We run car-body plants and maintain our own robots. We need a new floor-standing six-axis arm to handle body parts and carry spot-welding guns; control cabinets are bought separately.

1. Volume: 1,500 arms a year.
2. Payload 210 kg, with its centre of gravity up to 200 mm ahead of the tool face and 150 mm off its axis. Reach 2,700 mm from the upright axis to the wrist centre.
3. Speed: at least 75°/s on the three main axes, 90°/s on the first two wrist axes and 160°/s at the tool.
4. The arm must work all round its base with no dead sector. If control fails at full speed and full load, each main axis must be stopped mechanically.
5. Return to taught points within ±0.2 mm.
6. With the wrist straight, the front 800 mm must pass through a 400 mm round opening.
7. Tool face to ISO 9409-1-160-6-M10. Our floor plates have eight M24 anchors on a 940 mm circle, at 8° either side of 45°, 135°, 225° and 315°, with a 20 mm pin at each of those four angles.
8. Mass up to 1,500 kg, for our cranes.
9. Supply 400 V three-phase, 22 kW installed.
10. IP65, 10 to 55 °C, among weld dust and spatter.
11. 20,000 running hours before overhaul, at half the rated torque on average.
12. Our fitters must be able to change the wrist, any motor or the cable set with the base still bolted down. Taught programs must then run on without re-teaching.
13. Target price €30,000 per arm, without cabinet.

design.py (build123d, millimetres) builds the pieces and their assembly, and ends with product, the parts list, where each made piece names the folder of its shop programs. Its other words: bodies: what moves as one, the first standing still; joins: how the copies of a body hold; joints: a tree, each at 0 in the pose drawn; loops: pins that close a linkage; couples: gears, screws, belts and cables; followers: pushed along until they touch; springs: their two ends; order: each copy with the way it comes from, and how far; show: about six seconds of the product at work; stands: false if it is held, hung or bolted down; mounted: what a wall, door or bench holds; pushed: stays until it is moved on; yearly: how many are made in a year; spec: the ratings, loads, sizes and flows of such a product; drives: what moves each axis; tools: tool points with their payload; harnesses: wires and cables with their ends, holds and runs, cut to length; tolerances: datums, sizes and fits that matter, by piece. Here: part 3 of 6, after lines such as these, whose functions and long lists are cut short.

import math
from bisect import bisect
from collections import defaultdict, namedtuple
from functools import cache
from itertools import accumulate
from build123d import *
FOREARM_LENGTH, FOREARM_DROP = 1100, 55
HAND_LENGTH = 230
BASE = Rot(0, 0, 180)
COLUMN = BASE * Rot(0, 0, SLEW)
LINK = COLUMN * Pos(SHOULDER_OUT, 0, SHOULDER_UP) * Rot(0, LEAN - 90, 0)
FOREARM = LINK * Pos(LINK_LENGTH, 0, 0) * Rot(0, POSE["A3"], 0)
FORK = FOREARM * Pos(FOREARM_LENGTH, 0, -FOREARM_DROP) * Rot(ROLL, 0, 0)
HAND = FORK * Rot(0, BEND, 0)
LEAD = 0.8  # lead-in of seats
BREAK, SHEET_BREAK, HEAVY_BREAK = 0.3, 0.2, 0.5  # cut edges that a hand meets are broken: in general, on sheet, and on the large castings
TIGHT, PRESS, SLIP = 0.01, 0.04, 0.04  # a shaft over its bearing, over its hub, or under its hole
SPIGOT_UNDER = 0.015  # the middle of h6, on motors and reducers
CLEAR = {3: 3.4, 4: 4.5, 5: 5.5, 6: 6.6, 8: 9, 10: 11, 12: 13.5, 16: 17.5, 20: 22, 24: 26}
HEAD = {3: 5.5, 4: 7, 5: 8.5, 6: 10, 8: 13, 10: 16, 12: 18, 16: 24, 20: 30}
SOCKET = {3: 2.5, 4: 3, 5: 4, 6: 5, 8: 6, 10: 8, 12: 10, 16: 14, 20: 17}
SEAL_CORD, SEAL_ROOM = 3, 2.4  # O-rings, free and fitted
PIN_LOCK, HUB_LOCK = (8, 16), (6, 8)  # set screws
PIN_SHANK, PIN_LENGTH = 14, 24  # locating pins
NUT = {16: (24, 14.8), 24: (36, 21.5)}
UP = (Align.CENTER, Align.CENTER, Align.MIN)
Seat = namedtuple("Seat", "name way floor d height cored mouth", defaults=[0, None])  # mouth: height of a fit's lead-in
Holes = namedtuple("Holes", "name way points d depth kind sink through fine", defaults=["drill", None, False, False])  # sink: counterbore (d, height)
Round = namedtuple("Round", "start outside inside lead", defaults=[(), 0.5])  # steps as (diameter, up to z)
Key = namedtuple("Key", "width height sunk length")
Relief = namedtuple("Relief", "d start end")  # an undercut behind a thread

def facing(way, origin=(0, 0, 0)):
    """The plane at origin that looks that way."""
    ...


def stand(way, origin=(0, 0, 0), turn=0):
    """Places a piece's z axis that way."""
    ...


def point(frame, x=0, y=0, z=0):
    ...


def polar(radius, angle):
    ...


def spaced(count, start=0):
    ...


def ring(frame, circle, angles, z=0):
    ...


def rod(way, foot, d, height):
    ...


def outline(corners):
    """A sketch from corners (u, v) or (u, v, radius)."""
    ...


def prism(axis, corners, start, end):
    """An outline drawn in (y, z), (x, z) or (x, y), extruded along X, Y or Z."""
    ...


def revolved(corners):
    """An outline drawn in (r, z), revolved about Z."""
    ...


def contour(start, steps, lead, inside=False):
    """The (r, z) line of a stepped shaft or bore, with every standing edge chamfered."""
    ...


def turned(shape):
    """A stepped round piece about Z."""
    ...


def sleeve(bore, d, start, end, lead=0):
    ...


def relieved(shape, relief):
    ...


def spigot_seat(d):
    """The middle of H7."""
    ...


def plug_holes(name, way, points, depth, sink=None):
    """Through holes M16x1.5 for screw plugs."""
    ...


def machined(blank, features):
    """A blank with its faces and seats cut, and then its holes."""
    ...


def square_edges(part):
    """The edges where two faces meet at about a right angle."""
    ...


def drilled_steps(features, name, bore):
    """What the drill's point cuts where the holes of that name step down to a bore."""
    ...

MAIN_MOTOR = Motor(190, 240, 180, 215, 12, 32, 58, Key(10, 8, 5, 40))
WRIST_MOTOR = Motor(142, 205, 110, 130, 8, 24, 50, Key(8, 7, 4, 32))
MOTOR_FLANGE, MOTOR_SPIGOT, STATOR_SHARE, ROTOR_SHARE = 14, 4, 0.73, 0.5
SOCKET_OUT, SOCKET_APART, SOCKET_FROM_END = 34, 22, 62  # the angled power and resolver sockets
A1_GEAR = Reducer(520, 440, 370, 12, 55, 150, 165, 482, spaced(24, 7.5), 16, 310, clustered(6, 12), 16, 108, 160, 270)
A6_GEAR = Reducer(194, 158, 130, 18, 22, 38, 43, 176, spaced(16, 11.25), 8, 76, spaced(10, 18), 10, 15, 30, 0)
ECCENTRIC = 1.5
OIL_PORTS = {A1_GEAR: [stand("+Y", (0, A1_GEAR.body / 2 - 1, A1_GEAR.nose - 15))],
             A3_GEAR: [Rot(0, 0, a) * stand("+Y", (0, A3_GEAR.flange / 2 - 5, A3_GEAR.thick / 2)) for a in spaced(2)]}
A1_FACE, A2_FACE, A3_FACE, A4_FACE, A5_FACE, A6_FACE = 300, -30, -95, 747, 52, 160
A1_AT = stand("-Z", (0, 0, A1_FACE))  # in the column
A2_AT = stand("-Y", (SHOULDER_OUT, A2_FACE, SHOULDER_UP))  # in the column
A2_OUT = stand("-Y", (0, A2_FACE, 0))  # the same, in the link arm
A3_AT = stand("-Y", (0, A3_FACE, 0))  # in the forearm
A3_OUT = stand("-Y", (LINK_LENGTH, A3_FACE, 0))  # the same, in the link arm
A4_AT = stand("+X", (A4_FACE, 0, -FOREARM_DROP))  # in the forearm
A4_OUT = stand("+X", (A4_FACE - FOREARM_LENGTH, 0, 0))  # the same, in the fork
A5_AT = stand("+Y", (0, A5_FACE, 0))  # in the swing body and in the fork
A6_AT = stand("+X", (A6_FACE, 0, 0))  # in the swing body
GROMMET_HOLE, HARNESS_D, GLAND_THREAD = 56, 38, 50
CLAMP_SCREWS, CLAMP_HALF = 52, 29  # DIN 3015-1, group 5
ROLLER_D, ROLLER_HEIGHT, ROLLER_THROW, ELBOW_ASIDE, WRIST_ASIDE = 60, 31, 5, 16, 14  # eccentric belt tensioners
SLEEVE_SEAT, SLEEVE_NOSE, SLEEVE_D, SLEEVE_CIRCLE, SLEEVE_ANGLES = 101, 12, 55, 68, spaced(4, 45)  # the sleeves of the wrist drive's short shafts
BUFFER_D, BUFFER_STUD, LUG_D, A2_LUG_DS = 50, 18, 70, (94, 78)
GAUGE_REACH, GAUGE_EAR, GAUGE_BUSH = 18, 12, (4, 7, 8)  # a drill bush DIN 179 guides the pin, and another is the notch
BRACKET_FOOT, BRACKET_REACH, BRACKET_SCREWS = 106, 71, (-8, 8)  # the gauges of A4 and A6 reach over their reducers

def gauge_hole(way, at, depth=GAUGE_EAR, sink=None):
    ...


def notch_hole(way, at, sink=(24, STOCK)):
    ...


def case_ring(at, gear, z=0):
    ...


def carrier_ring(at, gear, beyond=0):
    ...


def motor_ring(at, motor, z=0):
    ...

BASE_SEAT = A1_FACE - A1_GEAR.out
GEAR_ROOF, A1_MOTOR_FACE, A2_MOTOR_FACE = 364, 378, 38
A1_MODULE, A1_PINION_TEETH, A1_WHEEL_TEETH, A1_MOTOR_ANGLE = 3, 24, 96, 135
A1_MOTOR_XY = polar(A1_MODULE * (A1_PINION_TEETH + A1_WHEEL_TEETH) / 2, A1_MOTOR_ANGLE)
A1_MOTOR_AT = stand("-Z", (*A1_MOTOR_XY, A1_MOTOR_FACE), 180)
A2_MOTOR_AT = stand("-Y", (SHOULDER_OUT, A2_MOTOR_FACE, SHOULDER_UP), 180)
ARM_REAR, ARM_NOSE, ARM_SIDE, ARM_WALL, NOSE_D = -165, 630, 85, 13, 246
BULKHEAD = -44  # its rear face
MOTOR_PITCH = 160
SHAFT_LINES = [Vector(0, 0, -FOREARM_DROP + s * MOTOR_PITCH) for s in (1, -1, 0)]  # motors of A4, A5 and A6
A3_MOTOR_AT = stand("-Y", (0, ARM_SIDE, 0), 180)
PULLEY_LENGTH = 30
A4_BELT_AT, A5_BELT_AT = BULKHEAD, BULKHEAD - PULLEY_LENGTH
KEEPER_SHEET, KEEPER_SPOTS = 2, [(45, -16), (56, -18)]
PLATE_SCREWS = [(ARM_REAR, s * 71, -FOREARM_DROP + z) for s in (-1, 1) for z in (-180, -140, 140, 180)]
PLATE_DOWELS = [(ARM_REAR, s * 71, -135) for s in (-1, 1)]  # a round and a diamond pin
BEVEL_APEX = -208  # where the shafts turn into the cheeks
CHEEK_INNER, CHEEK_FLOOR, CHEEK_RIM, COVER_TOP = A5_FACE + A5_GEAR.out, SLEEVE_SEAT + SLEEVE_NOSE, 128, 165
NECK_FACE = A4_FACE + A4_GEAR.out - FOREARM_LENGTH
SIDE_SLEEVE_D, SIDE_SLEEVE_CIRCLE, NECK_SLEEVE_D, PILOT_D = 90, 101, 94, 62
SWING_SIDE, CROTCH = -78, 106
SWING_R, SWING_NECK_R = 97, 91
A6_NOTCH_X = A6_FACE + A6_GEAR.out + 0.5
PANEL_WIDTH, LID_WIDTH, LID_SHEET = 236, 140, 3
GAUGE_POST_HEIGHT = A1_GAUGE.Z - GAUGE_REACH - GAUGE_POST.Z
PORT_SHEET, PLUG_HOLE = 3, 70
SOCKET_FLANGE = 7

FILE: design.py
# ---- Gears and pulleys
SMALL_KEY, TUBE_KEY, INPUT_KEY = Key(5, 5, 3, 16), Key(6, 4, 2.2, 16), Key(10, 8, 5, 25)
BACKLASH = 0.2
WHEEL_FOOT, WHEEL_WIDTH = A1_FACE + 15, 29
CENTRE_GEAR = Round(0, [(A1_MODULE * (A1_WHEEL_TEETH + 2), WHEEL_WIDTH)], [(A1_GEAR.hub + SLIP, 3), (A1_GEAR.bore, WHEEL_WIDTH - 10), (250, WHEEL_WIDTH)])
CENTRE_GEAR_SCREWS = Holes("screws", "+Z", ring(Pos(), 134, spaced(8), WHEEL_WIDTH - 10), CLEAR[8], WHEEL_WIDTH - 13)
PINION = Round(0, [(A1_MODULE * (A1_PINION_TEETH + 2), WHEEL_WIDTH + 1), (50, 48)], [(MAIN_MOTOR.shaft - 2 * TIGHT, 48)])
HUB_SCREW = Holes("set screw", "-X", [(-25, 0, 39)], HUB_LOCK[0], 10, "tap", through=True)

# Bought spiral mitre gears, z from the apex. A shim behind each sets its mounting distance and tooth contact.
Bevel = namedtuple("Bevel", "module teeth face dish back shoulder hub hub_start end")
SHIM, SPIRAL, BEVEL_PLAY = 0.5, 35, 0.12
LARGE_BEVEL = Bevel(4, 20, 12, 36, 46, 52, 45, 56 - SHIM, 84)
SMALL_BEVEL = Bevel(3, 16, 9, 21, 29, 28, 25, 36 - SHIM, 50 - SHIM)
SHIMS = {"Large shim": (45, 52), "Neck shim": (20, 24), "Small shim": (15, 20)}
BEARINGS = {"6302": (15, 42, 13), "61904": (20, 37, 9), "61806": (30, 42, 7), "61909": (45, 68, 12), "61910": (50, 72, 12), "61911": (55, 80, 13)}
SEALS = {"Sleeve seal": (20, 35, 7), "Pilot seal": (20, 42, 7), "Swing seal": (55, 80, 8), "Outer neck seal": (45, 62, 7), "Inner neck seal": (25, 37, 7)}
Circlip = namedtuple("Circlip", "standard groove edge thick")  # edge: the diameter of its free edge
CIRCLIPS = {"Pilot circlip": Circlip("circlip DIN 472 42x1.75", 44.5, 36.3, 1.75), "Bore circlip": Circlip("circlip DIN 472 37x1.5", 39, 32.8, 1.5),
            "Hub circlip": Circlip("circlip DIN 471 45x1.75", 42.5, 51.9, 1.75), "Tail ring": Circlip("snap ring SW 20x1.2", 19.2, 22.7, 1.2)}

# In the neck the small gear runs inside the large one: in a needle bearing at its head, and 39 behind that in a ball bearing which holds it both ways.
# The motor's 11 N m put 1130 N on the first, and 430 N across and along on the second: at 1000 rpm that lasts 11,000 h at rated torque, and 70,000 h at half.
NECK_NEEDLES, NECK_NEEDLES_AT, TAIL_BEARING_AT, NECK_BEARINGS_AT = (25, 37, 17), SMALL_BEVEL.hub_start + SHIM, 79, (LARGE_BEVEL.hub_start + SHIM, 100)
TAIL_BEARING_END, NECK_BEARING_END = TAIL_BEARING_AT + BEARINGS["61904"][2], NECK_BEARINGS_AT[1] + BEARINGS["61909"][2]
TAIL_END, NECK_HUB_END = 92, 122
Splines = namedtuple("Splines", "teeth start end")
SPLINE_MODULE, SPLINE_PLAY = 0.8, 0.06

PULLEY_TEETH, PULLEY_D, PULLEY_FLANGE, PULLEY_RECESS = 30, 75, 6, 4
GROOVE_DEPTH, GROOVE_ROOT, GROOVE_TIP, GROOVE_FLARE = 3.6, 2.63, 1, 7  # ISO 13050 H8M: the radii of root and tip, and the flank's angle
BELT_WIDTH, BELT_BACK, BELT_FROM = 20, 2.4, 8


def keyway(bore, key, start, end):
    """The broached way in a hub, toward +x."""
    return prism("Z", [(0, -key.width / 2), (keyway_top(bore, key), -key.width / 2), (keyway_top(bore, key), key.width / 2), (0, key.width / 2)], start, end)


def keyway_top(bore, key):
    return round(bore) / 2 + key.height - key.sunk + 0.3


def key_place(d, z, key):
    return Plane((round(d) / 2 - key.sunk, 0, z), x_dir=(0, 0, 1), z_dir=(1, 0, 0)).location


def make_key(key):
    with BuildPart() as part:
        with BuildSketch():
            SlotOverall(key.length, key.width)
        extrude(amount=key.height)
    return part.part


def shaft(shape, seats):
    """A turned shaft with key seats (diameter, z, key) toward +x."""
    with BuildPart() as part:
        add(turned(shape))
        add([key_place(*seat) * make_key(seat[2]) for seat in seats], mode=Mode.SUBTRACT)
    return part.part


def gap_flank(module, teeth, radius, backlash=BACKLASH):
    """The point at that radius on the involute flank of a gap that lies along +x."""
    pitch, pressure = module * teeth / 2, math.radians(20)
    roll = math.acos(min(1, pitch * math.cos(pressure) / radius))
    half = (math.pi * module + backlash) / 4 / pitch + (math.tan(roll) - roll) - (math.tan(pressure) - pressure)
    return radius * math.cos(half), radius * math.sin(half)


def spur_gaps(module, teeth, width, backlash=BACKLASH, depth=1.25):
    pitch = module * teeth / 2
    root, base = pitch - depth * module, max(pitch * math.cos(math.radians(20)), pitch - (depth - 0.25) * module)
    flank = [gap_flank(module, teeth, r, backlash) for r in (base, pitch, pitch + 1.1 * module)]
    with BuildPart() as gap:
        with BuildSketch():
            with BuildLine():
                Polyline((root, 0), gap_flank(module, teeth, root, backlash), flank[0])
                ThreePointArc(*flank)
                Line(flank[2], (pitch + 2 * module, 0))
                mirror(about=Plane.XZ)
            make_face()
        extrude(amount=width)
    return [Rot(0, 0, a) * gap.part for a in spaced(teeth, 180 / teeth)]


def make_a1_centre_gear():
    with BuildPart() as gear:
        add(machined(turned(CENTRE_GEAR), [CENTRE_GEAR_SCREWS]))
        add(spur_gaps(A1_MODULE, A1_WHEEL_TEETH, WHEEL_WIDTH), mode=Mode.SUBTRACT)
    return gear.part


def make_a1_pinion():
    with BuildPart() as gear:
        add(machined(turned(PINION), [HUB_SCREW]))
        add([*spur_gaps(A1_MODULE, A1_PINION_TEETH, WHEEL_WIDTH + 1), keyway(MAIN_MOTOR.shaft, MAIN_MOTOR.key, 0, 48)], mode=Mode.SUBTRACT)
    return gear.part


def spline_d(teeth, height=1):
    """The diameter so many modules above the pitch circle."""
    return SPLINE_MODULE * (teeth + 2 * height)


def splined_bore(teeth, start, end):
    """What a splined hub lacks; its teeth lead in at both ends."""
    tip, root = spline_d(teeth, -0.7) / 2, spline_d(teeth, 1.1) / 2
    with BuildPart() as bore:
        add(rod("+Z", (0, 0, start), 2 * root - 0.02, end - start))
        add([Pos(0, 0, start) * gap for gap in spur_gaps(SPLINE_MODULE, teeth, end - start, 0, 0.7)], mode=Mode.SUBTRACT)
        add([Solid.make_cone(root + 0.1, tip - 0.1, root - tip + 0.2, facing(way, (0, 0, z))) for way, z in (("+Z", start), ("-Z", end))])
    return bore.part


def on_cone(bevel, height, scale=1.0):
    """(r, z) at a height above the pitch cone of a mitre gear whose apex is the origin."""
    pitch = bevel.module * bevel.teeth / 2
    return scale * (pitch + height / math.sqrt(2)), scale * (pitch - height / math.sqrt(2))


def toe_scale(bevel):
    return 1 - bevel.face * math.sqrt(2) / (bevel.module * bevel.teeth)


def bevel_gap(bevel, hand, z):
    """One gap's section at z: spherical involute flanks on a spiral. hand is 1 for right, -1 for left."""
    pitch, reach = math.pi / 4, bevel.module * bevel.teeth / math.sqrt(2)
    base = math.asin(math.sin(pitch) * math.cos(math.radians(20)))
    root, tip = (pitch + math.atan(h * bevel.module / reach) for h in (-1.25, 1.1))

    def involute(cone):
        return math.acos(math.cos(cone) / math.cos(base)) / math.sin(base) - math.acos(math.tan(base) / math.tan(cone)) if cone > base else 0

    def spot(cone, side):
        half = math.pi / 2 / bevel.teeth + BEVEL_PLAY / 2 / bevel.module / bevel.teeth + involute(cone) - involute(pitch)
        twist = hand * math.tan(math.radians(SPIRAL)) / math.sin(pitch) * math.log(z / math.cos(cone) / (reach - bevel.face / 2))
        return Vector(*polar(z * math.tan(cone), math.degrees(twist + side * half)), z)

    cones = [base + (tip - base) * (k / 4) ** 1.5 for k in range(5)]
    return Wire([*(Edge.make_spline([spot(cone, side) for cone in cones]) for side in (1, -1)), *(Edge.make_line(spot(root, side), spot(base, side)) for side in (1, -1)),
                 *(Edge.make_line(spot(cone, 1), spot(cone, -1)) for cone in (root, tip))])


@cache
def bevel_teeth(bevel, hand):
    toe, d = toe_scale(bevel), bevel.module * bevel.teeth
    hub = contour(bevel.back, [(bevel.shoulder, bevel.hub_start), (bevel.hub + TIGHT, bevel.end)], 0.5)
    low, high = on_cone(bevel, bevel.module, toe)[1] - 0.3, on_cone(bevel, -1.25 * bevel.module)[1] + 0.3
    gap = Solid.make_loft([bevel_gap(bevel, hand, low + (high - low) * k / 5) for k in range(6)])
    with BuildPart() as gear:
        add(revolved([(0, bevel.dish), (toe * d - bevel.dish, bevel.dish), on_cone(bevel, bevel.module, toe), on_cone(bevel, bevel.module), (d - bevel.back, bevel.back),
                      (bevel.shoulder / 2, bevel.back), *hub[2:], (0, bevel.end)]))
        add([Rot(0, 0, a) * gap for a in spaced(bevel.teeth)], mode=Mode.SUBTRACT)
    return gear.part


def bevel_gear(bevel, hand, *hollows):
    with BuildPart() as gear:
        add(bevel_teeth(bevel, hand))
        add(list(hollows), mode=Mode.SUBTRACT)
    return gear.part


def make_large_bevel_gear():
    return bevel_gear(LARGE_BEVEL, 1, rod("+Z", (0, 0, 0), 30, LARGE_BEVEL.end), keyway(30, TUBE_KEY, 0, LARGE_BEVEL.end))


def circlip_groove(name, face):
    """The groove of a circlip that bears on a face: before it in a bore, behind it on a shaft."""
    clip = CIRCLIPS[name]
    start = face - (clip.thick + 0.1) * (clip.groove > clip.edge)
    return Relief(clip.groove, start, start + clip.thick + 0.1)


def make_large_neck_gear():
    inside, outside, splines = circlip_groove("Bore circlip", TAIL_BEARING_AT), circlip_groove("Hub circlip", NECK_BEARING_END + SHIM), TAIL_END + 1
    bore = Round(0, [(37 - TIGHT, inside.start), (inside.d, inside.end), (37 - TIGHT, TAIL_BEARING_END), (33, splines)], lead=0)
    return bevel_gear(LARGE_BEVEL._replace(end=NECK_HUB_END), -1, turned(bore), sleeve(outside.d, 50, outside.start, outside.end), splined_bore(A5_SPLINES.teeth, splines, NECK_HUB_END))


def make_small_bevel_gear(hand=1):
    return bevel_gear(SMALL_BEVEL, hand, rod("+Z", (0, 0, 0), 15 - TIGHT, SMALL_BEVEL.end), keyway(15, SMALL_KEY, 0, SMALL_BEVEL.end))


def make_small_neck_gear():
    """Its splined bore is blind, so no grease passes through it."""
    groove = circlip_groove("Tail ring", TAIL_BEARING_END + SHIM)
    return bevel_gear(SMALL_BEVEL._replace(end=TAIL_END), -1, sleeve(20 + TIGHT, 30, TAIL_BEARING_AT - SHIM, TAIL_END), sleeve(groove.d, 30, groove.start, groove.end),
                      splined_bore(A6_SPLINES.teeth, APEX_X - A6_SPLINES.end - 3.5, TAIL_END))


def make_shim(name, z):
    bore, d = SHIMS[name]
    return sleeve(bore + 0.1, d, z, z + SHIM)


def pulley_blank(hub, *bore):
    """Its one flange lies inboard, so that the belt slides on and off."""
    return Round(0, [(hub, 3), (82, PULLEY_FLANGE), (PULLEY_D, PULLEY_LENGTH)], bore)


PULLEYS = {"shaft": (pulley_blank(22, (15 + TIGHT, PULLEY_LENGTH - PULLEY_RECESS), (25, PULLEY_LENGTH)), SMALL_KEY),  # a sliding fit, clamped by the shaft's end screw
           "A5 tube": (pulley_blank(33.5, (30 + SLIP, PULLEY_LENGTH)), TUBE_KEY), "A4 tube": (pulley_blank(56.5, (50 + SLIP, PULLEY_LENGTH)), TUBE_KEY)}  # with retaining compound


def groove_side():
    """One side of a groove that lies along +x: the centres of its root and tip, and where root, flank and tip end."""
    root, normal, along = Vector(PULLEY_D / 2 - GROOVE_DEPTH + GROOVE_ROOT, 0), Vector(polar(1, 90 + GROOVE_FLARE)), Vector(polar(1, GROOVE_FLARE))
    start, reach = root + normal * (GROOVE_ROOT + GROOVE_TIP), PULLEY_D / 2 + 0.03 - GROOVE_TIP
    tip = start + along * (math.sqrt(start.dot(along) ** 2 + reach ** 2 - start.length ** 2) - start.dot(along))
    return root, tip, root + normal * GROOVE_ROOT, tip - normal * GROOVE_TIP, tip + tip.normalized() * GROOVE_TIP


def pulley(blank, key):
    _, _, low, high, rim = groove_side()
    with BuildSketch() as groove:
        with BuildLine():
            RadiusArc((PULLEY_D / 2 - GROOVE_DEPTH, 0), low, GROOVE_ROOT)
            Line(low, high)
            RadiusArc(high, rim, -GROOVE_TIP)
            Line(rim, (PULLEY_D / 2 + 3, 0))
            mirror(about=Plane.XZ)
        make_face()
    with BuildPart() as part:
        add(turned(blank))
        with BuildSketch(Plane.XY.offset(PULLEY_FLANGE + 0.5)):
            with PolarLocations(0, PULLEY_TEETH):
                add(groove.sketch)
        extrude(amount=PULLEY_LENGTH, mode=Mode.SUBTRACT)
        add(keyway(blank.inside[0][0], key, 0, PULLEY_LENGTH), mode=Mode.SUBTRACT)
    return part.part


def make_pulley():
    return pulley(*PULLEYS["shaft"])


def make_a5_tube_pulley():
    return pulley(*PULLEYS["A5 tube"])


def make_a4_tube_pulley():
    return pulley(*PULLEYS["A4 tube"])


def belt_outline(centres, aside, back):
    """What lies inside a line that runs round two pulleys; the tension roller presses one strand deep in between them."""
    big, small, roller = PULLEY_D / 2 + back, ROLLER_D / 2 + BELT_BACK - back, Vector(centres / 2, aside)
    normal = math.degrees(math.atan2(roller.Y, roller.X) + math.acos((big + small) / roller.length))
    a, b = Vector(polar(big, normal)), roller - Vector(polar(small, normal))
    c, d = (Vector(centres - p.X, p.Y) for p in (b, a))
    with BuildSketch() as sketch:
        with BuildLine():
            ThreePointArc((centres, -big), (centres + big, 0), d)
            Line(d, c)
            ThreePointArc(c, roller - (0, small), b)
            Line(b, a)
            ThreePointArc(a, (-big, 0), (0, -big))
            Line((0, -big), (centres, -big))
        make_face()
    return sketch.sketch


def make_belt(centres, aside):
    """The belt's back, lying on the pulleys' tips."""
    with BuildPart() as belt:
        with BuildSketch(Plane.XY.offset(BELT_FROM)):
            add(belt_outline(centres, aside, BELT_BACK))
            add(belt_outline(centres, aside, 0), mode=Mode.SUBTRACT)
        extrude(amount=BELT_WIDTH)
    return belt.part


def make_bearing_keeper():
    """Two of them hold the outer ring of the A4 tube's bearing in the forearm's bulkhead."""
    with BuildPart() as keeper:
        add(prism("Z", [(33, -25, 2), (63, -25, 2), (63, -10, 4), (50, 10, 2), (33, 10, 2)], 0, KEEPER_SHEET))
        with Locations(*KEEPER_SPOTS):
            Hole(CLEAR[5] / 2)
    return keeper.part


# ---- Shafts and sleeves
# In the forearm z is the forearm's x; in the wrist it runs from a bevel pair's apex.
PLATE_THICK = 20
APEX_X = FOREARM_LENGTH + BEVEL_APEX
A4_TUBE_END, A5_TUBE_END = A4_FACE + 13, APEX_X - TAIL_END - 4
A5_TUBE_START = A5_BELT_AT - PULLEY_LENGTH
COUPLING_D, COUPLING_HUB, COUPLING_GAP = 55, 20, 18
THRUST_BEARING = (16, 29, 4)  # it keeps the A6 shaft back against its coupling
COUPLING_FACES = [A5_TUBE_START - COUPLING_HUB - more for more in (0, 0, THRUST_BEARING[2] + 0.3)]
NOSE_BEARING = CHEEK_FLOOR - BEARINGS["6302"][2]
FRONT_BEARING = 50  # a second 6302 at the sleeve's other end, behind the bevel gear where there is one
FRONT_SEAT = FRONT_BEARING + BEARINGS["6302"][2]
END_WASHER_AT, END_WASHER = CHEEK_FLOOR + PULLEY_LENGTH - PULLEY_RECESS, 3
PULLEY_KEY = (15, CHEEK_FLOOR + 13, SMALL_KEY)
PULLEY_END = [(SEALS["Sleeve seal"][0], NOSE_BEARING), (15 + TIGHT, CHEEK_FLOOR), (15 - 2 * TIGHT, END_WASHER_AT - 0.5)]

# The three long shafts plug into the wrist by splines, one after the other, and have 3 mm of end float there.
A4_SPLINES, A5_SPLINES, A6_SPLINES = Splines(62, A4_FACE - 34, A4_FACE + 4), Splines(35, APEX_X - NECK_HUB_END, A5_TUBE_END), Splines(17, APEX_X - 87, APEX_X - 70)
RUN_OUT = 8  # for the hob
TUBE_BEARING = BEARINGS["61806"][2]
TUBE_SEAT = A5_BELT_AT + 2 * TUBE_BEARING  # a matched pair bears the A5 belt, and a single bearing the tube's front
A4_TUBE = (Round(A5_BELT_AT, [(50 + TIGHT, BULKHEAD + 12), (52, A4_SPLINES.start - RUN_OUT), (spline_d(A4_SPLINES.teeth) - SLIP, A4_SPLINES.end), (47, A4_TUBE_END)],
                 [(42 - TIGHT, TUBE_SEAT), (38, A4_TUBE_END - TUBE_BEARING), (42 - TIGHT, A4_TUBE_END)]), [(50, A4_BELT_AT - 12, TUBE_KEY)], A4_SPLINES)
A5_TUBE = (Round(A5_TUBE_START, [(30 + TIGHT, TUBE_SEAT), (32, A4_TUBE_END - TUBE_BEARING), (30 + TIGHT, A4_TUBE_END), (spline_d(A5_SPLINES.teeth) - SLIP, A5_TUBE_END)],
                 [(20, A5_TUBE_END)]), [(30, A5_BELT_AT - 9, TUBE_KEY)], A5_SPLINES)
# The A6 shaft's two needle bearings lie deep in the A5 tube. On that short span it would whirl above 4000 rpm, and it runs at 2975.
NEEDLES, NEEDLES_DEPTH = (16, 22, 16), 140
NEEDLE_SEATS = [Holes(name, way, [(0, 0, z)], d, depth, kind) for way, z in (("-Z", A5_TUBE_START), ("+Z", A5_TUBE_END))
                for name, d, depth, kind in (("way to the seat", NEEDLES[1] + 0.25, NEEDLES_DEPTH - NEEDLES[2], "drill"), ("needle bearing", NEEDLES[1], NEEDLES_DEPTH, "ream"))]
A6_SHAFT = (Round(COUPLING_FACES[2], [(15 - 2 * TIGHT, COUPLING_FACES[2] + COUPLING_HUB), (NEEDLES[0], A6_SPLINES.start - RUN_OUT), (spline_d(A6_SPLINES.teeth) - SLIP, A6_SPLINES.end)]),
            [(15, COUPLING_FACES[2] + 10, SMALL_KEY)], A6_SPLINES)
DRIVE_ENDS = [CHEEK_FLOOR + x - face for x, face in zip((A4_BELT_AT, A5_BELT_AT), COUPLING_FACES)]
PULLEY_SHAFT, SHORT_PULLEY_SHAFT = ((Round(FRONT_BEARING, [(15 + TIGHT, FRONT_SEAT), *PULLEY_END[:2], (15 - 2 * TIGHT, end - 0.5)]), [PULLEY_KEY, (15, end - 10.5, SMALL_KEY)]) for end in DRIVE_ENDS)
BEVEL_SHAFT = (Round(22, [(15 + TIGHT, FRONT_SEAT), *PULLEY_END]), [(15, 36, SMALL_KEY), PULLEY_KEY])
A5_CROSS_SHAFT = (Round(52, [(30 + 1.5 * TIGHT, 84), *PULLEY_END]), [(30, 68, TUBE_KEY), PULLEY_KEY])
A5_INPUT_SHAFT = (Round(A5_FACE - 10, [(15 - SLIP, CHEEK_INNER - 5), *PULLEY_END]), [(15, A5_FACE + 3, SMALL_KEY), PULLEY_KEY])
A3_SEAL_BORE = 48  # the keyed end passes through it, so the motor comes out with its shaft
A3_INPUT_SHAFT = (Round(10, [(A3_SEAL_BORE, 144), (32 - SLIP, ARM_SIDE - A3_FACE - 2)], lead=1.5), [(32, ARM_SIDE - A3_FACE - 18, INPUT_KEY)])
A3_SEAL_TRACK = 20  # this much of its thick part's end is hardened for the seal's lip
A3_DRILL_POINT = 4.5
A3_SOCKET = [*contour(10, [(MAIN_MOTOR.shaft - 2 * TIGHT, 70)], 0.5, True)[:2], (MAIN_MOTOR.shaft / 2 - TIGHT, 70), (12.5, 70), (12.5, 72)]

# Every shaft leaves the wrist's two bevel rooms through a lip seal. The rooms turn over, so they are closed; warming raises them by 0.3 bar.
SLEEVE_SEAL_AT, NECK_SEAL_AT = NOSE_BEARING - 8, NECK_BEARINGS_AT[1] - 8
SEALED_NOSE = [(27, SLEEVE_SEAL_AT), (SEALS["Sleeve seal"][1], NOSE_BEARING), (42 - TIGHT, CHEEK_FLOOR)]
BEARING_SLEEVE = Round(FRONT_BEARING, [(SLEEVE_D - SLIP / 2, SLEEVE_SEAT), (80, SLEEVE_SEAT + 6), (54, CHEEK_FLOOR)], [(42 - TIGHT, FRONT_SEAT), *SEALED_NOSE])
SIDE_SLEEVE = Round(56, [(SIDE_SLEEVE_D - SLIP, SLEEVE_SEAT), (112, SLEEVE_SEAT + 6), (54, CHEEK_FLOOR)], [(68 + 2 * TIGHT, 68), (60, 87), *SEALED_NOSE])  # the 61909's outer ring stands still under its load: it slides into an H7 seat, and the gear's thrust keeps it on the shoulder
NECK_SLEEVE = Round(56, [(NECK_SLEEVE_D + PRESS, BEVEL_APEX - NECK_FACE + 4), (80, NECK_BEARING_END)],
                    [(68.03, 68), (58, NECK_SEAL_AT), (SEALS["Outer neck seal"][1], NECK_BEARINGS_AT[1]), (68 + 2 * TIGHT, NECK_BEARING_END)])  # pressed in, its front seat closes by 0.02
PILOT_BUSH = Round(CHEEK_INNER - 4, [(PILOT_D - SLIP, CHEEK_INNER), (PILOT_D + 2 * PRESS, CHEEK_FLOOR + 2)], [(42.05, CHEEK_FLOOR), (34, CHEEK_FLOOR + 2)])  # likewise, by 0.04
PILOT_GROOVE = circlip_groove("Pilot circlip", NOSE_BEARING)  # the A5 input shaft's bearing is shut in between the bush's lip and a circlip
CABLE_TUBE = Round(BASE_SEAT - 25, [(104.09, BASE_SEAT), (100, GEAR_ROOF + 2)], [(90, GEAR_ROOF + 2)], 1.5)
SLEEVE_HOLES, SIDE_SLEEVE_HOLES = (Holes("screws", "+Z", ring(Pos(), circle, SLEEVE_ANGLES, SLEEVE_SEAT + 6), CLEAR[5], 6) for circle in (SLEEVE_CIRCLE, SIDE_SLEEVE_CIRCLE))
GAUGE_TOP, GAUGE_FLOOR, GAUGE_TIP, GAUGE_STROKE = 22, -6, 2 - GAUGE_REACH, 3.5
GAUGE_CARTRIDGE = Round(-14, [(12, 0), (20, 12), (16, GAUGE_TOP)], lead=1)
GAUGE_BORES = [Holes("spring room", "+Z", [(0, 0, GAUGE_TOP)], GAUGE_BUSH[1], GAUGE_TOP - GAUGE_FLOOR, "ream"), Holes("guide", "+Z", [(0, 0, GAUGE_FLOOR)], 5, GAUGE_FLOOR - GAUGE_CARTRIDGE.start, "ream")]
GAUGE_COLLAR = GAUGE_TOP - GAUGE_BUSH[2] - 3
GAUGE_PIN = [(0.5, GAUGE_TIP), (2.47, GAUGE_TIP + 1.97), *contour(GAUGE_TIP, [(4.94, GAUGE_COLLAR), (6.5, GAUGE_COLLAR + 3), (3.94, GAUGE_TOP + 4)], 0.3)[2:]]
GAUGE_SPRING = {"wire": 0.6, "outer": 6.6, "active_coils": 9, "free_length": 23, "fitted_length": GAUGE_COLLAR - GAUGE_FLOOR, "ends": "closed"}
POST = Round(-16, [(12, 0), (25, GAUGE_POST_HEIGHT - 30), (16, GAUGE_POST_HEIGHT)], lead=1)
GAUGE_RELIEF = Relief(9.4, -4, 0)
POST_NOTCH = notch_hole("+Z", (0, 0, GAUGE_POST_HEIGHT), None)
BRACKET_CUTS = [gauge_hole("+Z", (BRACKET_REACH, 0, GAUGE_EAR)), Holes("screws", "+Z", [(0, y, GAUGE_EAR) for y in BRACKET_SCREWS], 6.1, GAUGE_EAR)]


def run_out(splines):
    return Relief(spline_d(splines.teeth, -1.4), splines.start - RUN_OUT, splines.start)


def splined_shaft(shape, seats, splines):
    groove = run_out(splines)
    with BuildPart() as part:
        add(shaft(shape, seats))
        add(sleeve(groove.d, 2 * groove.d, groove.start, groove.end), mode=Mode.SUBTRACT)
        add([Pos(0, 0, splines.start) * gap for gap in spur_gaps(SPLINE_MODULE, splines.teeth, splines.end - splines.start, SPLINE_PLAY)], mode=Mode.SUBTRACT)
    return part.part


def end_thread(shape):
    return Holes("end screw", "+Z", [(0, 0, shape.outside[-1][1])], 6, 16, "tap")


def tapped_shaft(shape, seats):
    return machined(shaft(shape, seats), [end_thread(shape)])


def make_a4_drive_tube():
    return splined_shaft(*A4_TUBE)


def make_a5_drive_tube():
    with BuildPart() as tube:
        add(machined(splined_shaft(*A5_TUBE), NEEDLE_SEATS))
        add(drilled_steps(NEEDLE_SEATS, "needle bearing", A5_TUBE[0].inside[0][0]), mode=Mode.SUBTRACT)
    return tube.part


def make_a6_drive_shaft():
    return splined_shaft(*A6_SHAFT)


def make_pulley_shaft():
    return tapped_shaft(*PULLEY_SHAFT)


def make_short_pulley_shaft():
    return tapped_shaft(*SHORT_PULLEY_SHAFT)


def make_bevel_shaft():
    return tapped_shaft(*BEVEL_SHAFT)


def make_a5_cross_shaft():
    return tapped_shaft(*A5_CROSS_SHAFT)


def make_a5_input_shaft():
    return tapped_shaft(*A5_INPUT_SHAFT)


def make_a3_input_shaft():
    with BuildPart() as part:
        add(machined(shaft(*A3_INPUT_SHAFT), [HUB_SCREW]))
        add(revolved([(0, A3_SOCKET[0][1]), *A3_SOCKET, (0, A3_SOCKET[-1][1] + A3_DRILL_POINT)]), mode=Mode.SUBTRACT)
        add(keyway(MAIN_MOTOR.shaft, MAIN_MOTOR.key, 10, MAIN_MOTOR.reach), mode=Mode.SUBTRACT)
    return part.part


def make_bearing_sleeve():
    return machined(turned(BEARING_SLEEVE), [SLEEVE_HOLES])


def make_side_sleeve():
    return machined(turned(SIDE_SLEEVE), [SIDE_SLEEVE_HOLES])


def make_neck_sleeve():
    return turned(NECK_SLEEVE)


def make_pilot_bush():
    with BuildPart() as bush:
        add(turned(PILOT_BUSH))
        add(rod("+Z", (0, 0, PILOT_GROOVE.start), PILOT_GROOVE.d, PILOT_GROOVE.end - PILOT_GROOVE.start), mode=Mode.SUBTRACT)
    return bush.part


def make_cable_tube():
    return turned(CABLE_TUBE)


def make_gauge_cartridge():
    """The zeroing probe is clamped on its spigot."""
    with BuildPart() as cartridge:
        add(machined(relieved(GAUGE_CARTRIDGE, GAUGE_RELIEF), GAUGE_BORES))
        add(Solid.make_cone(3.4, 0.1, 2, facing("-Z", (0, 0, GAUGE_FLOOR))), mode=Mode.SUBTRACT)  # the drill's point
    return cartridge.part


def make_gauge_pin():
    """Its spring keeps it clear of the next link."""
    return revolved([(0, GAUGE_TIP), *GAUGE_PIN, (0, GAUGE_PIN[-1][1])])


def make_gauge_spring():
    return sleeve(GAUGE_SPRING["outer"] - 2 * GAUGE_SPRING["wire"], GAUGE_SPRING["outer"], 0, GAUGE_SPRING["fitted_length"])


def make_gauge_post():
    return machined(relieved(POST, GAUGE_RELIEF), [POST_NOTCH])


def gauge_bracket_blank():
    return prism("Z", [(-10, -14.5, 3), (20, -14.5, 30), (BRACKET_REACH + 11, -11, 9), (BRACKET_REACH + 11, 11, 9), (20, 14.5, 30), (-10, 14.5, 3)], 0, GAUGE_EAR)


def make_gauge_bracket():
    return machined(gauge_bracket_blank(), BRACKET_CUTS)


# ---- Tool flange ISO 9409-1-160-6-M10, its face at z = 0
FLANGE_BACK = A6_FACE + A6_GEAR.out - HAND_LENGTH
TOOL_FLANGE = Round(FLANGE_BACK - 4, [(200, 0)], [(A6_GEAR.carrier, FLANGE_BACK), (40, -18), (95, -8), (100, 0)], LEAD)
FLANGE_GROOVES, FLANGE_GROOVE = (-12, -22), (3, 3)  # lower edges; width and depth
FLANGE_CUTS = [
    Holes("carrier screws", "+Z", ring(Pos(), A6_GEAR.circle, A6_GEAR.angles, -18), CLEAR[10], -18 - FLANGE_BACK),
    Holes("tool screws", "+Z", ring(Pos(), 160, spaced(6, 30)), 10, 18, "tap"),
    Holes("tool pin", "+Z", [(80, 0, 0)], 10, 12, "ream"),
    Holes("notch", "-X", [(-100, 0, A6_NOTCH_X - HAND_LENGTH)], GAUGE_BUSH[0], 5, "ream"),
]


def make_tool_flange():
    width, depth = FLANGE_GROOVE
    with BuildPart() as flange:
        add(machined(turned(TOOL_FLANGE), FLANGE_CUTS))
        add([sleeve(200 - 2 * depth, 210, z, z + width) for z in FLANGE_GROOVES], mode=Mode.SUBTRACT)
        chamfer([e for e in flange.edges().filter_by(GeomType.CIRCLE) if math.isclose(e.radius, 100) and min(FLANGE_GROOVES) - 1 < e.arc_center.Z < max(FLANGE_GROOVES) + width + 1], BREAK)
        chamfer([e for e in square_edges(flange.part) if math.isclose(e.center().Z, 0, abs_tol=0.01)], BREAK)  # the holes in the face are countersunk
    return flange.part


# ---- Servo motors: flange face on z = 0, shaft toward +z
def motor_levels(motor):
    """From the flange back: the ends of the stator, the brake and the square body."""
    return -round(0.58 * motor.length), -round(0.78 * motor.length), 26 - motor.length


def motor_socket(motor, side):
    """The mouth of the power (1) or the resolver (-1) socket; both look toward the flange."""
    return motor.square / 2 + SOCKET_OUT, side * SOCKET_APART, SOCKET_FROM_END - motor.length


def make_motor_housing(motor):
    stator, brake, rear = motor_levels(motor)
    corners = [polar(motor.circle / 2, a) for a in spaced(4, 45)]
    with BuildPart() as housing:
        for top, bottom, less in ((-MOTOR_FLANGE, -34, 2), (-34, stator, 8), (stator, rear, 2)):
            with BuildSketch(Plane.XY.offset(bottom)):
                Rectangle(motor.square - less, motor.square - less)
                with Locations(*[(x + math.copysign(12, x), y + math.copysign(12, y)) for x, y in corners]):
                    RectangleRounded(HEAD[motor.screw] + 34, HEAD[motor.screw] + 34, 12, mode=Mode.SUBTRACT)
            extrude(amount=top - bottom)
        with BuildSketch():
            RectangleRounded(motor.square, motor.square, 16)
            with Locations(*corners):
                Circle(CLEAR[motor.screw] / 2, mode=Mode.SUBTRACT)
        extrude(amount=-MOTOR_FLANGE)
        add([turned(Round(0, [(motor.spigot - SPIGOT_UNDER, MOTOR_SPIGOT)])), revolved([(0, -motor.length), (0.36 * motor.square, -motor.length, 8), (0.38 * motor.square, rear), (0, rear)])])
        for side in (1, -1):
            x, y, z = motor_socket(motor, side)
            add([rod("+X", (motor.square / 2 - 2, y, z - 21), 22, SOCKET_OUT + 2), rod("-Z", (x, y, z), 26, 36)])
        add(turned(Round(5 - motor.length, [(56, rear), (motor.shaft + SLIP, brake), (STATOR_SHARE * motor.square, -22), (motor.shaft + SLIP, MOTOR_SPIGOT)], lead=0)), mode=Mode.SUBTRACT)
    return housing.part


def make_motor_stator(motor):
    return sleeve(ROTOR_SHARE * motor.square, STATOR_SHARE * motor.square, motor_levels(motor)[0], -22, 2)


def make_motor_rotor(motor):
    stator = motor_levels(motor)[0]
    return shaft(Round(8 - motor.length, [(motor.shaft, stator + 4), (ROTOR_SHARE * motor.square - 1.6, -26), (motor.shaft, motor.reach)]), [motor_key_seat(motor)])


def motor_key_seat(motor):
    return motor.shaft, motor.reach - 4 - motor.key.length / 2, motor.key


def make_motor_brake(motor):
    stator, brake, _ = motor_levels(motor)
    return sleeve(motor.shaft + 1, STATOR_SHARE * motor.square, brake, stator - 4, 1)


def make_motor_resolver(motor):
    return sleeve(motor.shaft + 1, 56, 9 - motor.length, motor_levels(motor)[2], 1)


SEAL_AT, OUTER_ROW_THREAD = -7, 17


def gear_levels(gear):
    """Where the carrier's rear plate starts, where the discs start and end, and the main bearings' section."""
    first = (22 if gear.cranks else 2) - gear.back
    return first, first + round(0.2 * (gear.out - first)), first + round(0.56 * (gear.out - first)), round(0.3 * (gear.body - gear.carrier))


def gear_posts(gear):
    """The carrier's posts: their diameter and their places."""
    if not gear.cranks:
        return 16, [polar(gear.circle / 2, a) for a in gear.angles]
    d = round(0.19 * gear.carrier)
    return d, [polar((gear.carrier - d) / 2 - 8, a - 60) for a in crank_angles(gear)]


def crank_angles(gear):
    return spaced(3, (gear.angles[0] + gear.angles[len(gear.angles) // 3 - 1]) / 2 + 60)


def make_reducer_case(gear, shielded=False):
    _, start, end, race = gear_levels(gear)
    bores = [(gear.carrier + 2 * race, start), (gear.carrier + race, end), (gear.carrier + 2 * race, gear.nose)]
    with BuildPart() as case:
        add(turned(Round(-gear.back, [(gear.body - SPIGOT_UNDER, 0), (gear.flange, gear.thick), (gear.body, gear.nose)], bores, 1)))
        add(sleeve(gear.body - 2 * SEAL_ROOM, gear.body + 2, SEAL_AT - 2, SEAL_AT + 2), mode=Mode.SUBTRACT)
        add([rod("+Z", p, CLEAR[gear.case_screw], gear.thick) for p in case_ring(Pos(), gear)], mode=Mode.SUBTRACT)
        for port in OIL_PORTS.get(gear, ()):
            add(port * turned(Round((bores[1][0] - 4) / 2 - math.hypot(port.position.X, port.position.Y), [(10, -13), (16, 0), (24, 6)], lead=0)), mode=Mode.SUBTRACT)
        if shielded:
            add(sleeve(gear.hub + 1, gear.body - 4, -gear.back, 1.5 - gear.back))
    return case.part


def carrier_thread(gear):
    return round(1.8 * gear.screw) + 2


def make_reducer_carrier(gear, through=0, pilot=0, recess=(0, 0), dowel=0, outer_row=None, bolted_through=False):
    first, start, end, _ = gear_levels(gear)
    post, spots = gear_posts(gear)
    with BuildPart() as carrier:
        add([sleeve(gear.hub + 0.1, gear.carrier - SLIP, first, start), turned(Round(end, [(gear.carrier - SLIP, gear.nose + 0.5), (gear.carrier - SPIGOT_UNDER, gear.out)]))])
        add([rod("+Z", (*p, start), post, end - start) for p in spots])
        holes = [rod("-Z", p, *((CLEAR[gear.screw], gear.out - first) if bolted_through else (gear.screw, carrier_thread(gear)))) for p in carrier_ring(Pos(), gear)]
        holes += [rod("+Z", (*polar(gear.cranks / 2, a), first), gear.carrier / 10, end + 10 - first) for a in crank_angles(gear) if gear.cranks]
        if outer_row:
            holes += [rod("-Z", p, 8, OUTER_ROW_THREAD) for p in ring(Pos(), *outer_row, gear.out)]
        add(holes + [rod("-Z", (dowel, 0, gear.out), 8.02, 12)] * bool(dowel), mode=Mode.SUBTRACT)
        for d, depth in ((through, gear.out - end), (pilot, 5), recess):
            if d:
                add(rod("-Z", (0, 0, gear.out), d, depth), mode=Mode.SUBTRACT)
    return carrier.part


def make_reducer_disc(gear):
    _, start, end, race = gear_levels(gear)
    post, spots = gear_posts(gear)
    with BuildPart() as disc:
        with BuildSketch(Plane.XY.offset(start + 0.5)):
            Circle((gear.carrier + race) / 2 - ECCENTRIC)
            Circle(gear.hub / 2 + 4.5, mode=Mode.SUBTRACT)
            with Locations(*spots):
                Circle(post / 2 + ECCENTRIC, mode=Mode.SUBTRACT)
            if gear.cranks:
                with Locations(*[polar(gear.cranks / 2, a) for a in crank_angles(gear)]):
                    Circle(0.08 * gear.carrier, mode=Mode.SUBTRACT)
        extrude(amount=(end - start) / 2 - 1)
    return disc.part


def make_reducer_crank(gear):
    """A crankshaft with its planet wheel."""
    first, start, end, _ = gear_levels(gear)
    return turned(Round(first - 18, [(gear.cranks - gear.hub - 1, first - 2), (gear.carrier / 10, start), (0.16 * gear.carrier, end), (gear.carrier / 10, end + 10)]))


def make_reducer_bearing(gear):
    first, start, _, race = gear_levels(gear)
    return sleeve(gear.carrier, gear.carrier + 2 * race, first, start, 1)


def make_reducer_seal(gear):
    return sleeve(gear.carrier, gear.carrier + 2 * gear_levels(gear)[3], gear.nose - 7, gear.nose, 1)


def make_reducer_input(gear, start, key=None, splines=None, capped=False):
    collar, end = gear_levels(gear)[1] + 0.05, gear_levels(gear)[2] - 0.05
    plain = end - splines.end + splines.start if splines else end
    with BuildPart() as part:
        add(turned(Round(start, [(gear.hub, collar), (gear.hub + 8, end)], [(gear.bore + SLIP, plain), (gear.bore / 2, end)][:1 + bool(splines)])))
        if splines:
            add(splined_bore(splines.teeth, plain, end), mode=Mode.SUBTRACT)
        else:
            add(keyway(gear.bore, key, start, end) if key else [rod("+Z", (p.X, p.Y, start), 8, 18) for p in CENTRE_GEAR_SCREWS.points], mode=Mode.SUBTRACT)
        if capped:
            add(rod("+Z", (0, 0, start), gear.hub - 2, 3))
    return part.part


def make_o_ring(circle):
    with BuildPart() as seal:
        Torus(circle / 2, SEAL_CORD / 2)
    return seal.part


# ---- Standard parts
@cache
def make_screw(d, length):
    with BuildPart() as screw:
        add(revolved([(0, -length), (d / 2 - 0.6, -length), (d / 2, 0.6 - length), (d / 2, 0), (HEAD[d] / 2, 0), (HEAD[d] / 2, 0.9 * d), (HEAD[d] / 2 - 0.1 * d, d), (0, d)]))
        with BuildSketch(Plane.XY.offset(d)):
            RegularPolygon(SOCKET[d] / 2, 6, major_radius=False)
        extrude(amount=-0.55 * d, mode=Mode.SUBTRACT)
    return screw.part


def make_nut(d):
    with BuildPart() as nut:
        with BuildSketch():
            RegularPolygon(NUT[d][0] / 2, 6, major_radius=False)
            Circle(d / 2, mode=Mode.SUBTRACT)
        extrude(amount=NUT[d][1])
    return nut.part


@cache
def make_bearing_ring(name, outer):
    bore, d, width = BEARINGS[name]
    split, track, edge = round(bore + 0.32 * (d - bore), 1), round(bore + 0.75 * (d - bore), 1), width / 4
    if outer:
        return turned(Round(0, [(d, width)], [(split + 0.06, edge - 0.03), (track + 0.06, width - edge + 0.03), (split + 0.06, width)], 0.3))
    return turned(Round(0, [(split, edge), (track, width - edge), (split, width)], [(bore, width)], 0.3))


def make_needle_bearing(bore, d, width, tight):
    return sleeve(bore + SLIP, d + tight, 0, width, 0.3)


def make_shaft_seal(name, z):
    """Its lip is drawn free."""
    bore, d, width = SEALS[name]
    return sleeve(bore - 1, d + 0.2, z, z + width, 0.5)


def make_circlip(name, face):
    """As it lies in its groove."""
    clip = CIRCLIPS[name]
    with BuildPart() as part:
        with BuildSketch(Plane.XY.offset(face)):
            Circle(max(clip.groove, clip.edge) / 2)
            Circle(min(clip.groove, clip.edge) / 2, mode=Mode.SUBTRACT)
            add(outline([(0, 0), polar(clip.groove, -10), polar(clip.groove, 10)]), mode=Mode.SUBTRACT)
        extrude(amount=math.copysign(clip.thick, clip.edge - clip.groove))
    return part.part


def coupling_jaws(turn, start, end, half=12.5):
    with BuildPart() as jaws:
        with BuildSketch(Plane.XY.offset(start)):
            with PolarLocations(0, 4, turn):
                add(outline([polar(10, -half), polar(40, -half), polar(40, half), polar(10, half)]))
            Circle(COUPLING_D / 2, mode=Mode.INTERSECT)
            Circle(18, mode=Mode.SUBTRACT)
        extrude(amount=end - start)
    return jaws.part


def coupling_hub(bore, key, start, end, jaws):
    with BuildPart() as hub:
        add([sleeve(bore, COUPLING_D, start, end), jaws])
        add(keyway(bore, key, start, end), mode=Mode.SUBTRACT)
    return hub.part


def make_motor_hub():
    return coupling_hub(WRIST_MOTOR.shaft, WRIST_MOTOR.key, -COUPLING_GAP - 30, -COUPLING_GAP, coupling_jaws(45, -COUPLING_GAP, -2))


def make_shaft_hub():
    return coupling_hub(15, SMALL_KEY, 0, COUPLING_HUB, coupling_jaws(0, 2 - COUPLING_GAP, 0))


def make_coupling_spider():
    """Its arms are wider than the gaps between the jaws, so that the coupling has no play."""
    with BuildPart() as spider:
        add(sleeve(31, COUPLING_D - 1, -COUPLING_GAP, 0))
        add([coupling_jaws(turn, -COUPLING_GAP, 0, 12.2) for turn in (0, 45)], mode=Mode.SUBTRACT)
    return spider.part


def make_oil_plug():
    with BuildPart() as plug:
        add(turned(Round(-12, [(16, 0), (22, 5)])))
        with BuildSketch(Plane.XY.offset(5)):
            RegularPolygon(4, 6, major_radius=False)
        extrude(amount=-7, mode=Mode.SUBTRACT)
    return plug.part


def make_earth_stud():
    with BuildPart() as stud:
        add([Pos(0, 0, 2) * make_screw(6, 11), rod("+Z", (0, 0, 0), 11, 2)])
    return stud.part


def make_locating_pin(diamond=True):
    """Its shank, 8 p6, is pressed in. A diamond pin's free end locates only across x."""
    with BuildPart() as pin:
        add(turned(Round(0, [(8 + 2 * TIGHT, PIN_SHANK), (8, PIN_LENGTH)])))
        if diamond:
            add([prism("Z", [(s * 1.2, -4), (s * 3, 0), (s * 1.2, 4), (s * 5, 4), (s * 5, -4)], PIN_SHANK, PIN_LENGTH) for s in (-1, 1)], mode=Mode.SUBTRACT)
    return pin.part


def make_tie_mount():
    with BuildPart() as mount:
        add(turned(Round(-9, [(6, 0), (16, 10)])))
        with Locations((0, 0, 5.5)):
            Box(6, 20, 3, mode=Mode.SUBTRACT)
    return mount.part


def make_set_screw(d, length):
    with BuildPart() as screw:
        add(revolved([(0, -length), (d / 2 - 0.6, -length), (d / 2, 0.6 - length), (d / 2, 0), (0, 0)]))
        with BuildSketch():
            RegularPolygon(d / 4, 6, major_radius=False)
        extrude(amount=-0.39 * length, mode=Mode.SUBTRACT)
    return screw.part


def fitting(shape, *hexagons):
    """A round fitting with hexagons (across flats, from z, to z)."""
    with BuildPart() as part:
        add(shape)
        for flats, start, end in hexagons:
            with BuildSketch(Plane.XY.offset(start)):
                RegularPolygon(flats / 2, 6, major_radius=False)
            extrude(amount=end - start)
    return part.part


def make_lip_seal(bore, d):
    """A U-ring for a housing of these diameters, its heel on z = 0 and its lips free."""
    inner, outer, spread = bore / 2, d / 2, 0.5
    return revolved([(inner, 0), (outer, 0), (outer + spread, 7), (outer - 1, 7), ((inner + outer) / 2, 3.5), (inner + 1, 7), (inner - spread, 7)])


def make_accumulator():
    return fitting(revolved([(0, -12), (11, -12), (11, 0), (16, 0), (16, 22), (57.5, 22, 40), (57.5, 146, 40), (14, 146), (14, 152), (0, 152)]), (41, 2, 18), (32, 152, 170))


def make_pressure_gauge():
    return fitting(turned(Round(-12, [(12, 0), (16, 32), (63, 60)], lead=1)), (17, 22, 30))


def make_filling_valve():
    return fitting(turned(Round(-12, [(12, 0), (16, 32), (19, 48)], lead=1)), (17, 22, 30))


def make_burst_disc():
    return fitting(turned(Round(-12, [(12, 0), (16, 24)], lead=1)), (17, 22, 30))


def make_box_vent():
    return fitting(turned(Round(-8, [(16, 0), (18, 9)])), (19, 0, 4))


def make_cable_gland():
    with BuildPart() as gland:
        add(fitting(turned(Round(-9, [(GLAND_THREAD, 0), (52, 34)])), (55, 0, 7), (55, 18, 31)))
        add(rod("+Z", (0, 0, -9), HARNESS_D, 43), mode=Mode.SUBTRACT)
    return gland.part


def make_tensioner_hub():
    """A key in its hexagon turns it about its screw, until the belt has 300 N in it. That takes up 10 mm of belt at the wrist and 13 at the elbow."""
    with BuildPart() as hub:
        add(turned(Round(0, [(30, 12), (40, 24), (30, ROLLER_HEIGHT)])))
        add(rod("+Z", (-ROLLER_THROW, 0, 0), 8.4, ROLLER_HEIGHT), mode=Mode.SUBTRACT)
        with BuildSketch(facing("+Z", (9, 0, ROLLER_HEIGHT))):
            RegularPolygon(2.5, 6, major_radius=False)
        extrude(amount=-5, mode=Mode.SUBTRACT)
    return hub.part


def make_tensioner_roller():
    """It runs on the belt's back, and its flange keeps the belt on the pulleys. Its balls are"""
    return turned(Round(BELT_FROM - 0.5, [(ROLLER_D, ROLLER_HEIGHT - 1.5), (ROLLER_D + 6, ROLLER_HEIGHT)], [(30.06, 11.97), (40.06, 24.03), (30.06, ROLLER_HEIGHT)], 0.3))


def make_a5_buffer():
    return turned(Round(-8, [(6, 0), (25, CROTCH - SWING_NECK_R)], lead=1))


def make_buffer(buffer):
    return turned(Round(-BUFFER_STUD, [(12, 0), (BUFFER_D, buffer.length)], lead=1))


def make_grommet():
    return turned(Round(-14, [(GROMMET_HOLE + 2.4, 0), (70, 12)], [(HARNESS_D, 12)], 2))


def make_blanking_plug():
    return turned(Round(-8, [(PLUG_HOLE + 3, -LID_SHEET), (PLUG_HOLE + 0.4, 0), (88, 6)], lead=1))


def make_clamp_half():
    """One half of a pipe clamp; the harness runs along x on z = 0."""
    with BuildPart() as half:
        Box(30, CLAMP_SCREWS + 19, CLAMP_HALF, align=UP)
        Cylinder(HARNESS_D / 2, 32, rotation=(0, 90, 0), mode=Mode.SUBTRACT)
        with GridLocations(0, CLAMP_SCREWS, 1, 2):
            Hole(7 / 2)
    return half.part


def make_panel_socket(spots, hole, size, height, inside):
    """A flanged socket that stands on a lid's outer face."""
    with BuildPart() as socket:
        with BuildSketch():
            RectangleRounded(max(2 * spots[-1][0], size[0]) + 10, 2 * spots[-1][1] + 10, 4)
            with Locations(*spots):
                Circle(hole / 2, mode=Mode.SUBTRACT)
        extrude(amount=SOCKET_FLANGE)
        with BuildSketch(Plane.XY.offset(-LID_SHEET - inside)):
            RectangleRounded(*size, 4) if size[0] != size[1] else Circle(size[0] / 2)
        extrude(amount=height + LID_SHEET + inside)
        with BuildSketch(Plane.XY.offset(height)):
            RectangleRounded(size[0] - 6, size[1] - 6, 2) if size[0] != size[1] else Circle(size[0] / 2 - 2)
        extrude(amount=-12, mode=Mode.SUBTRACT)
    return socket.part


# ---- Places in the product
A1, A2, A3, A4, A5, A6 = COLUMN * A1_AT, COLUMN * A2_AT, FOREARM * A3_AT, FOREARM * A4_AT, HAND * A5_AT, HAND * A6_AT  # reducer cases
C1, C2, C3, C4, C5, C6 = BASE * A1_AT, LINK * A2_OUT, LINK * A3_OUT, FORK * A4_OUT, FORK * A5_AT, HAND * A6_AT  # their carriers
LINES = [FOREARM * stand("+X", line) for line in SHAFT_LINES]
AXIS = LINES[2]
PLATE_AT = stand("-X", (ARM_REAR, 0, -FOREARM_DROP), 90)
PLATE_MOTORS = [Pos(s * MOTOR_PITCH, 0, PLATE_THICK) for s in (-1, 0, 1)]
PLATE_SIZE, PLATE_CORNER, PLATE_GRIP = (464, 166), 24, 10
PLATE_CUTS = [
    *[Seat("motor spigot", "+Z", point(at, z=-PLATE_THICK - 0.5), spigot_seat(WRIST_MOTOR.spigot), PLATE_THICK + 0.5, 100, PLATE_THICK + 0.5) for at in PLATE_MOTORS],
    Holes("motor screws", "+Z", [p for at in PLATE_MOTORS for p in motor_ring(at, WRIST_MOTOR)], 8, PLATE_THICK, "tap", through=True),
    Holes("tie mount", "-Y", [(-MOTOR_PITCH / 2, -PLATE_SIZE[1] / 2, PLATE_THICK / 2)], 6, 12, "tap"),
    plug_holes("belt plugs", "+Z", [point(PLATE_AT.inverse(), ARM_REAR - PLATE_THICK, -PULLEY_D / 2, s * MOTOR_PITCH / 2 - FOREARM_DROP) for s in (1, -1)], PLATE_THICK),  # for a tension meter
    Holes("dowels", "+Z", [point(PLATE_AT.inverse(), x - PLATE_THICK, y, z) for x, y, z in PLATE_DOWELS], 8.03, PLATE_THICK, "ream"),
    Holes("plate screws", "+Z", [point(PLATE_AT.inverse(), x - PLATE_GRIP, y, z) for x, y, z in PLATE_SCREWS], CLEAR[8], PLATE_GRIP, sink=(15, PLATE_THICK - PLATE_GRIP)),
]


def motor_plate_blank():
    with BuildPart() as plate:
        with BuildSketch():
            RectangleRounded(*PLATE_SIZE, PLATE_CORNER)
            with GridLocations(MOTOR_PITCH, 0, 3, 1):
                Circle(WRIST_MOTOR.spigot / 2 - 2, mode=Mode.SUBTRACT)
        extrude(amount=PLATE_THICK)
    return plate.part


def make_motor_plate():
    return machined(motor_plate_blank(), PLATE_CUTS)


MAIN_MOTORS = [COLUMN * A1_MOTOR_AT, COLUMN * A2_MOTOR_AT, FOREARM * A3_MOTOR_AT]
WRIST_MOTORS = [line * Pos(0, 0, ARM_REAR - PLATE_THICK) for line in LINES]
WHEEL_TURN = Rot(0, 0, 180 / A1_WHEEL_TEETH)
WHEEL = COLUMN * Pos(0, 0, WHEEL_FOOT) * WHEEL_TURN
PINION_AT = COLUMN * Pos(*A1_MOTOR_XY, WHEEL_FOOT) * Rot(0, 0, 180)
NECK = AXIS * Pos(0, 0, APEX_X) * Rot(180, 0, 0)
SIDE = FORK * stand("+Y", (BEVEL_APEX, 0, 0))
SIDE_SHAFT = SIDE * Rot(0, 0, 180 / LARGE_BEVEL.teeth)
A5_INPUT = FORK * stand("+Y")
REAR_BELTS = [Pos(0, 0, x) * Rot(180, 0, 0) for x in (A4_BELT_AT, A5_BELT_AT)]

IN_CHEEK = Pos(0, 0, CHEEK_FLOOR)
SLEEVES = [FORK * stand("-Y", (BEVEL_APEX, 0, 0)), FORK * stand("-Y"), HAND * stand("+X"),  # cross shaft, on A5, on A6
           *(line * at * IN_CHEEK.inverse() for line, at in zip(LINES, REAR_BELTS))]  # at the motors of A4 and A5
HALF_TOOTH = Rot(0, 0, 180 / SMALL_BEVEL.teeth)
BEVEL_SHAFTS = [SLEEVES[0] * HALF_TOOTH, HAND * stand("-Y"), SLEEVES[2] * HALF_TOOTH]
BELTS = [AXIS * REAR_BELTS[0] * Rot(0, 0, -90), LINES[1] * REAR_BELTS[1] * Rot(0, 0, -90), SLEEVES[0] * IN_CHEEK, SIDE * IN_CHEEK]
TENSIONERS = [*(at * Pos(MOTOR_PITCH / 2, ELBOW_ASIDE) for at in BELTS[:2]), *(at * Pos(-BEVEL_APEX / 2, WRIST_ASIDE, -1) for at in BELTS[2:])]
TENSIONER_HEADS = [at * Pos(-ROLLER_THROW, 0, ROLLER_HEIGHT) for at in TENSIONERS]
KEEPERS = [BELTS[0], BELTS[0] * Pos(0, 0, KEEPER_SHEET) * Rot(0, 180, 0)]
BELT_SHAFTS = [*BEVEL_SHAFTS[:2], SIDE_SHAFT, A5_INPUT, *SLEEVES[3:]]
END_WASHERS = [at * Pos(0, 0, z) for at, z in zip(BELT_SHAFTS, [END_WASHER_AT] * 4 + DRIVE_ENDS)]
COUPLINGS = [line * Pos(0, 0, x) for line, x in zip(LINES, COUPLING_FACES)]
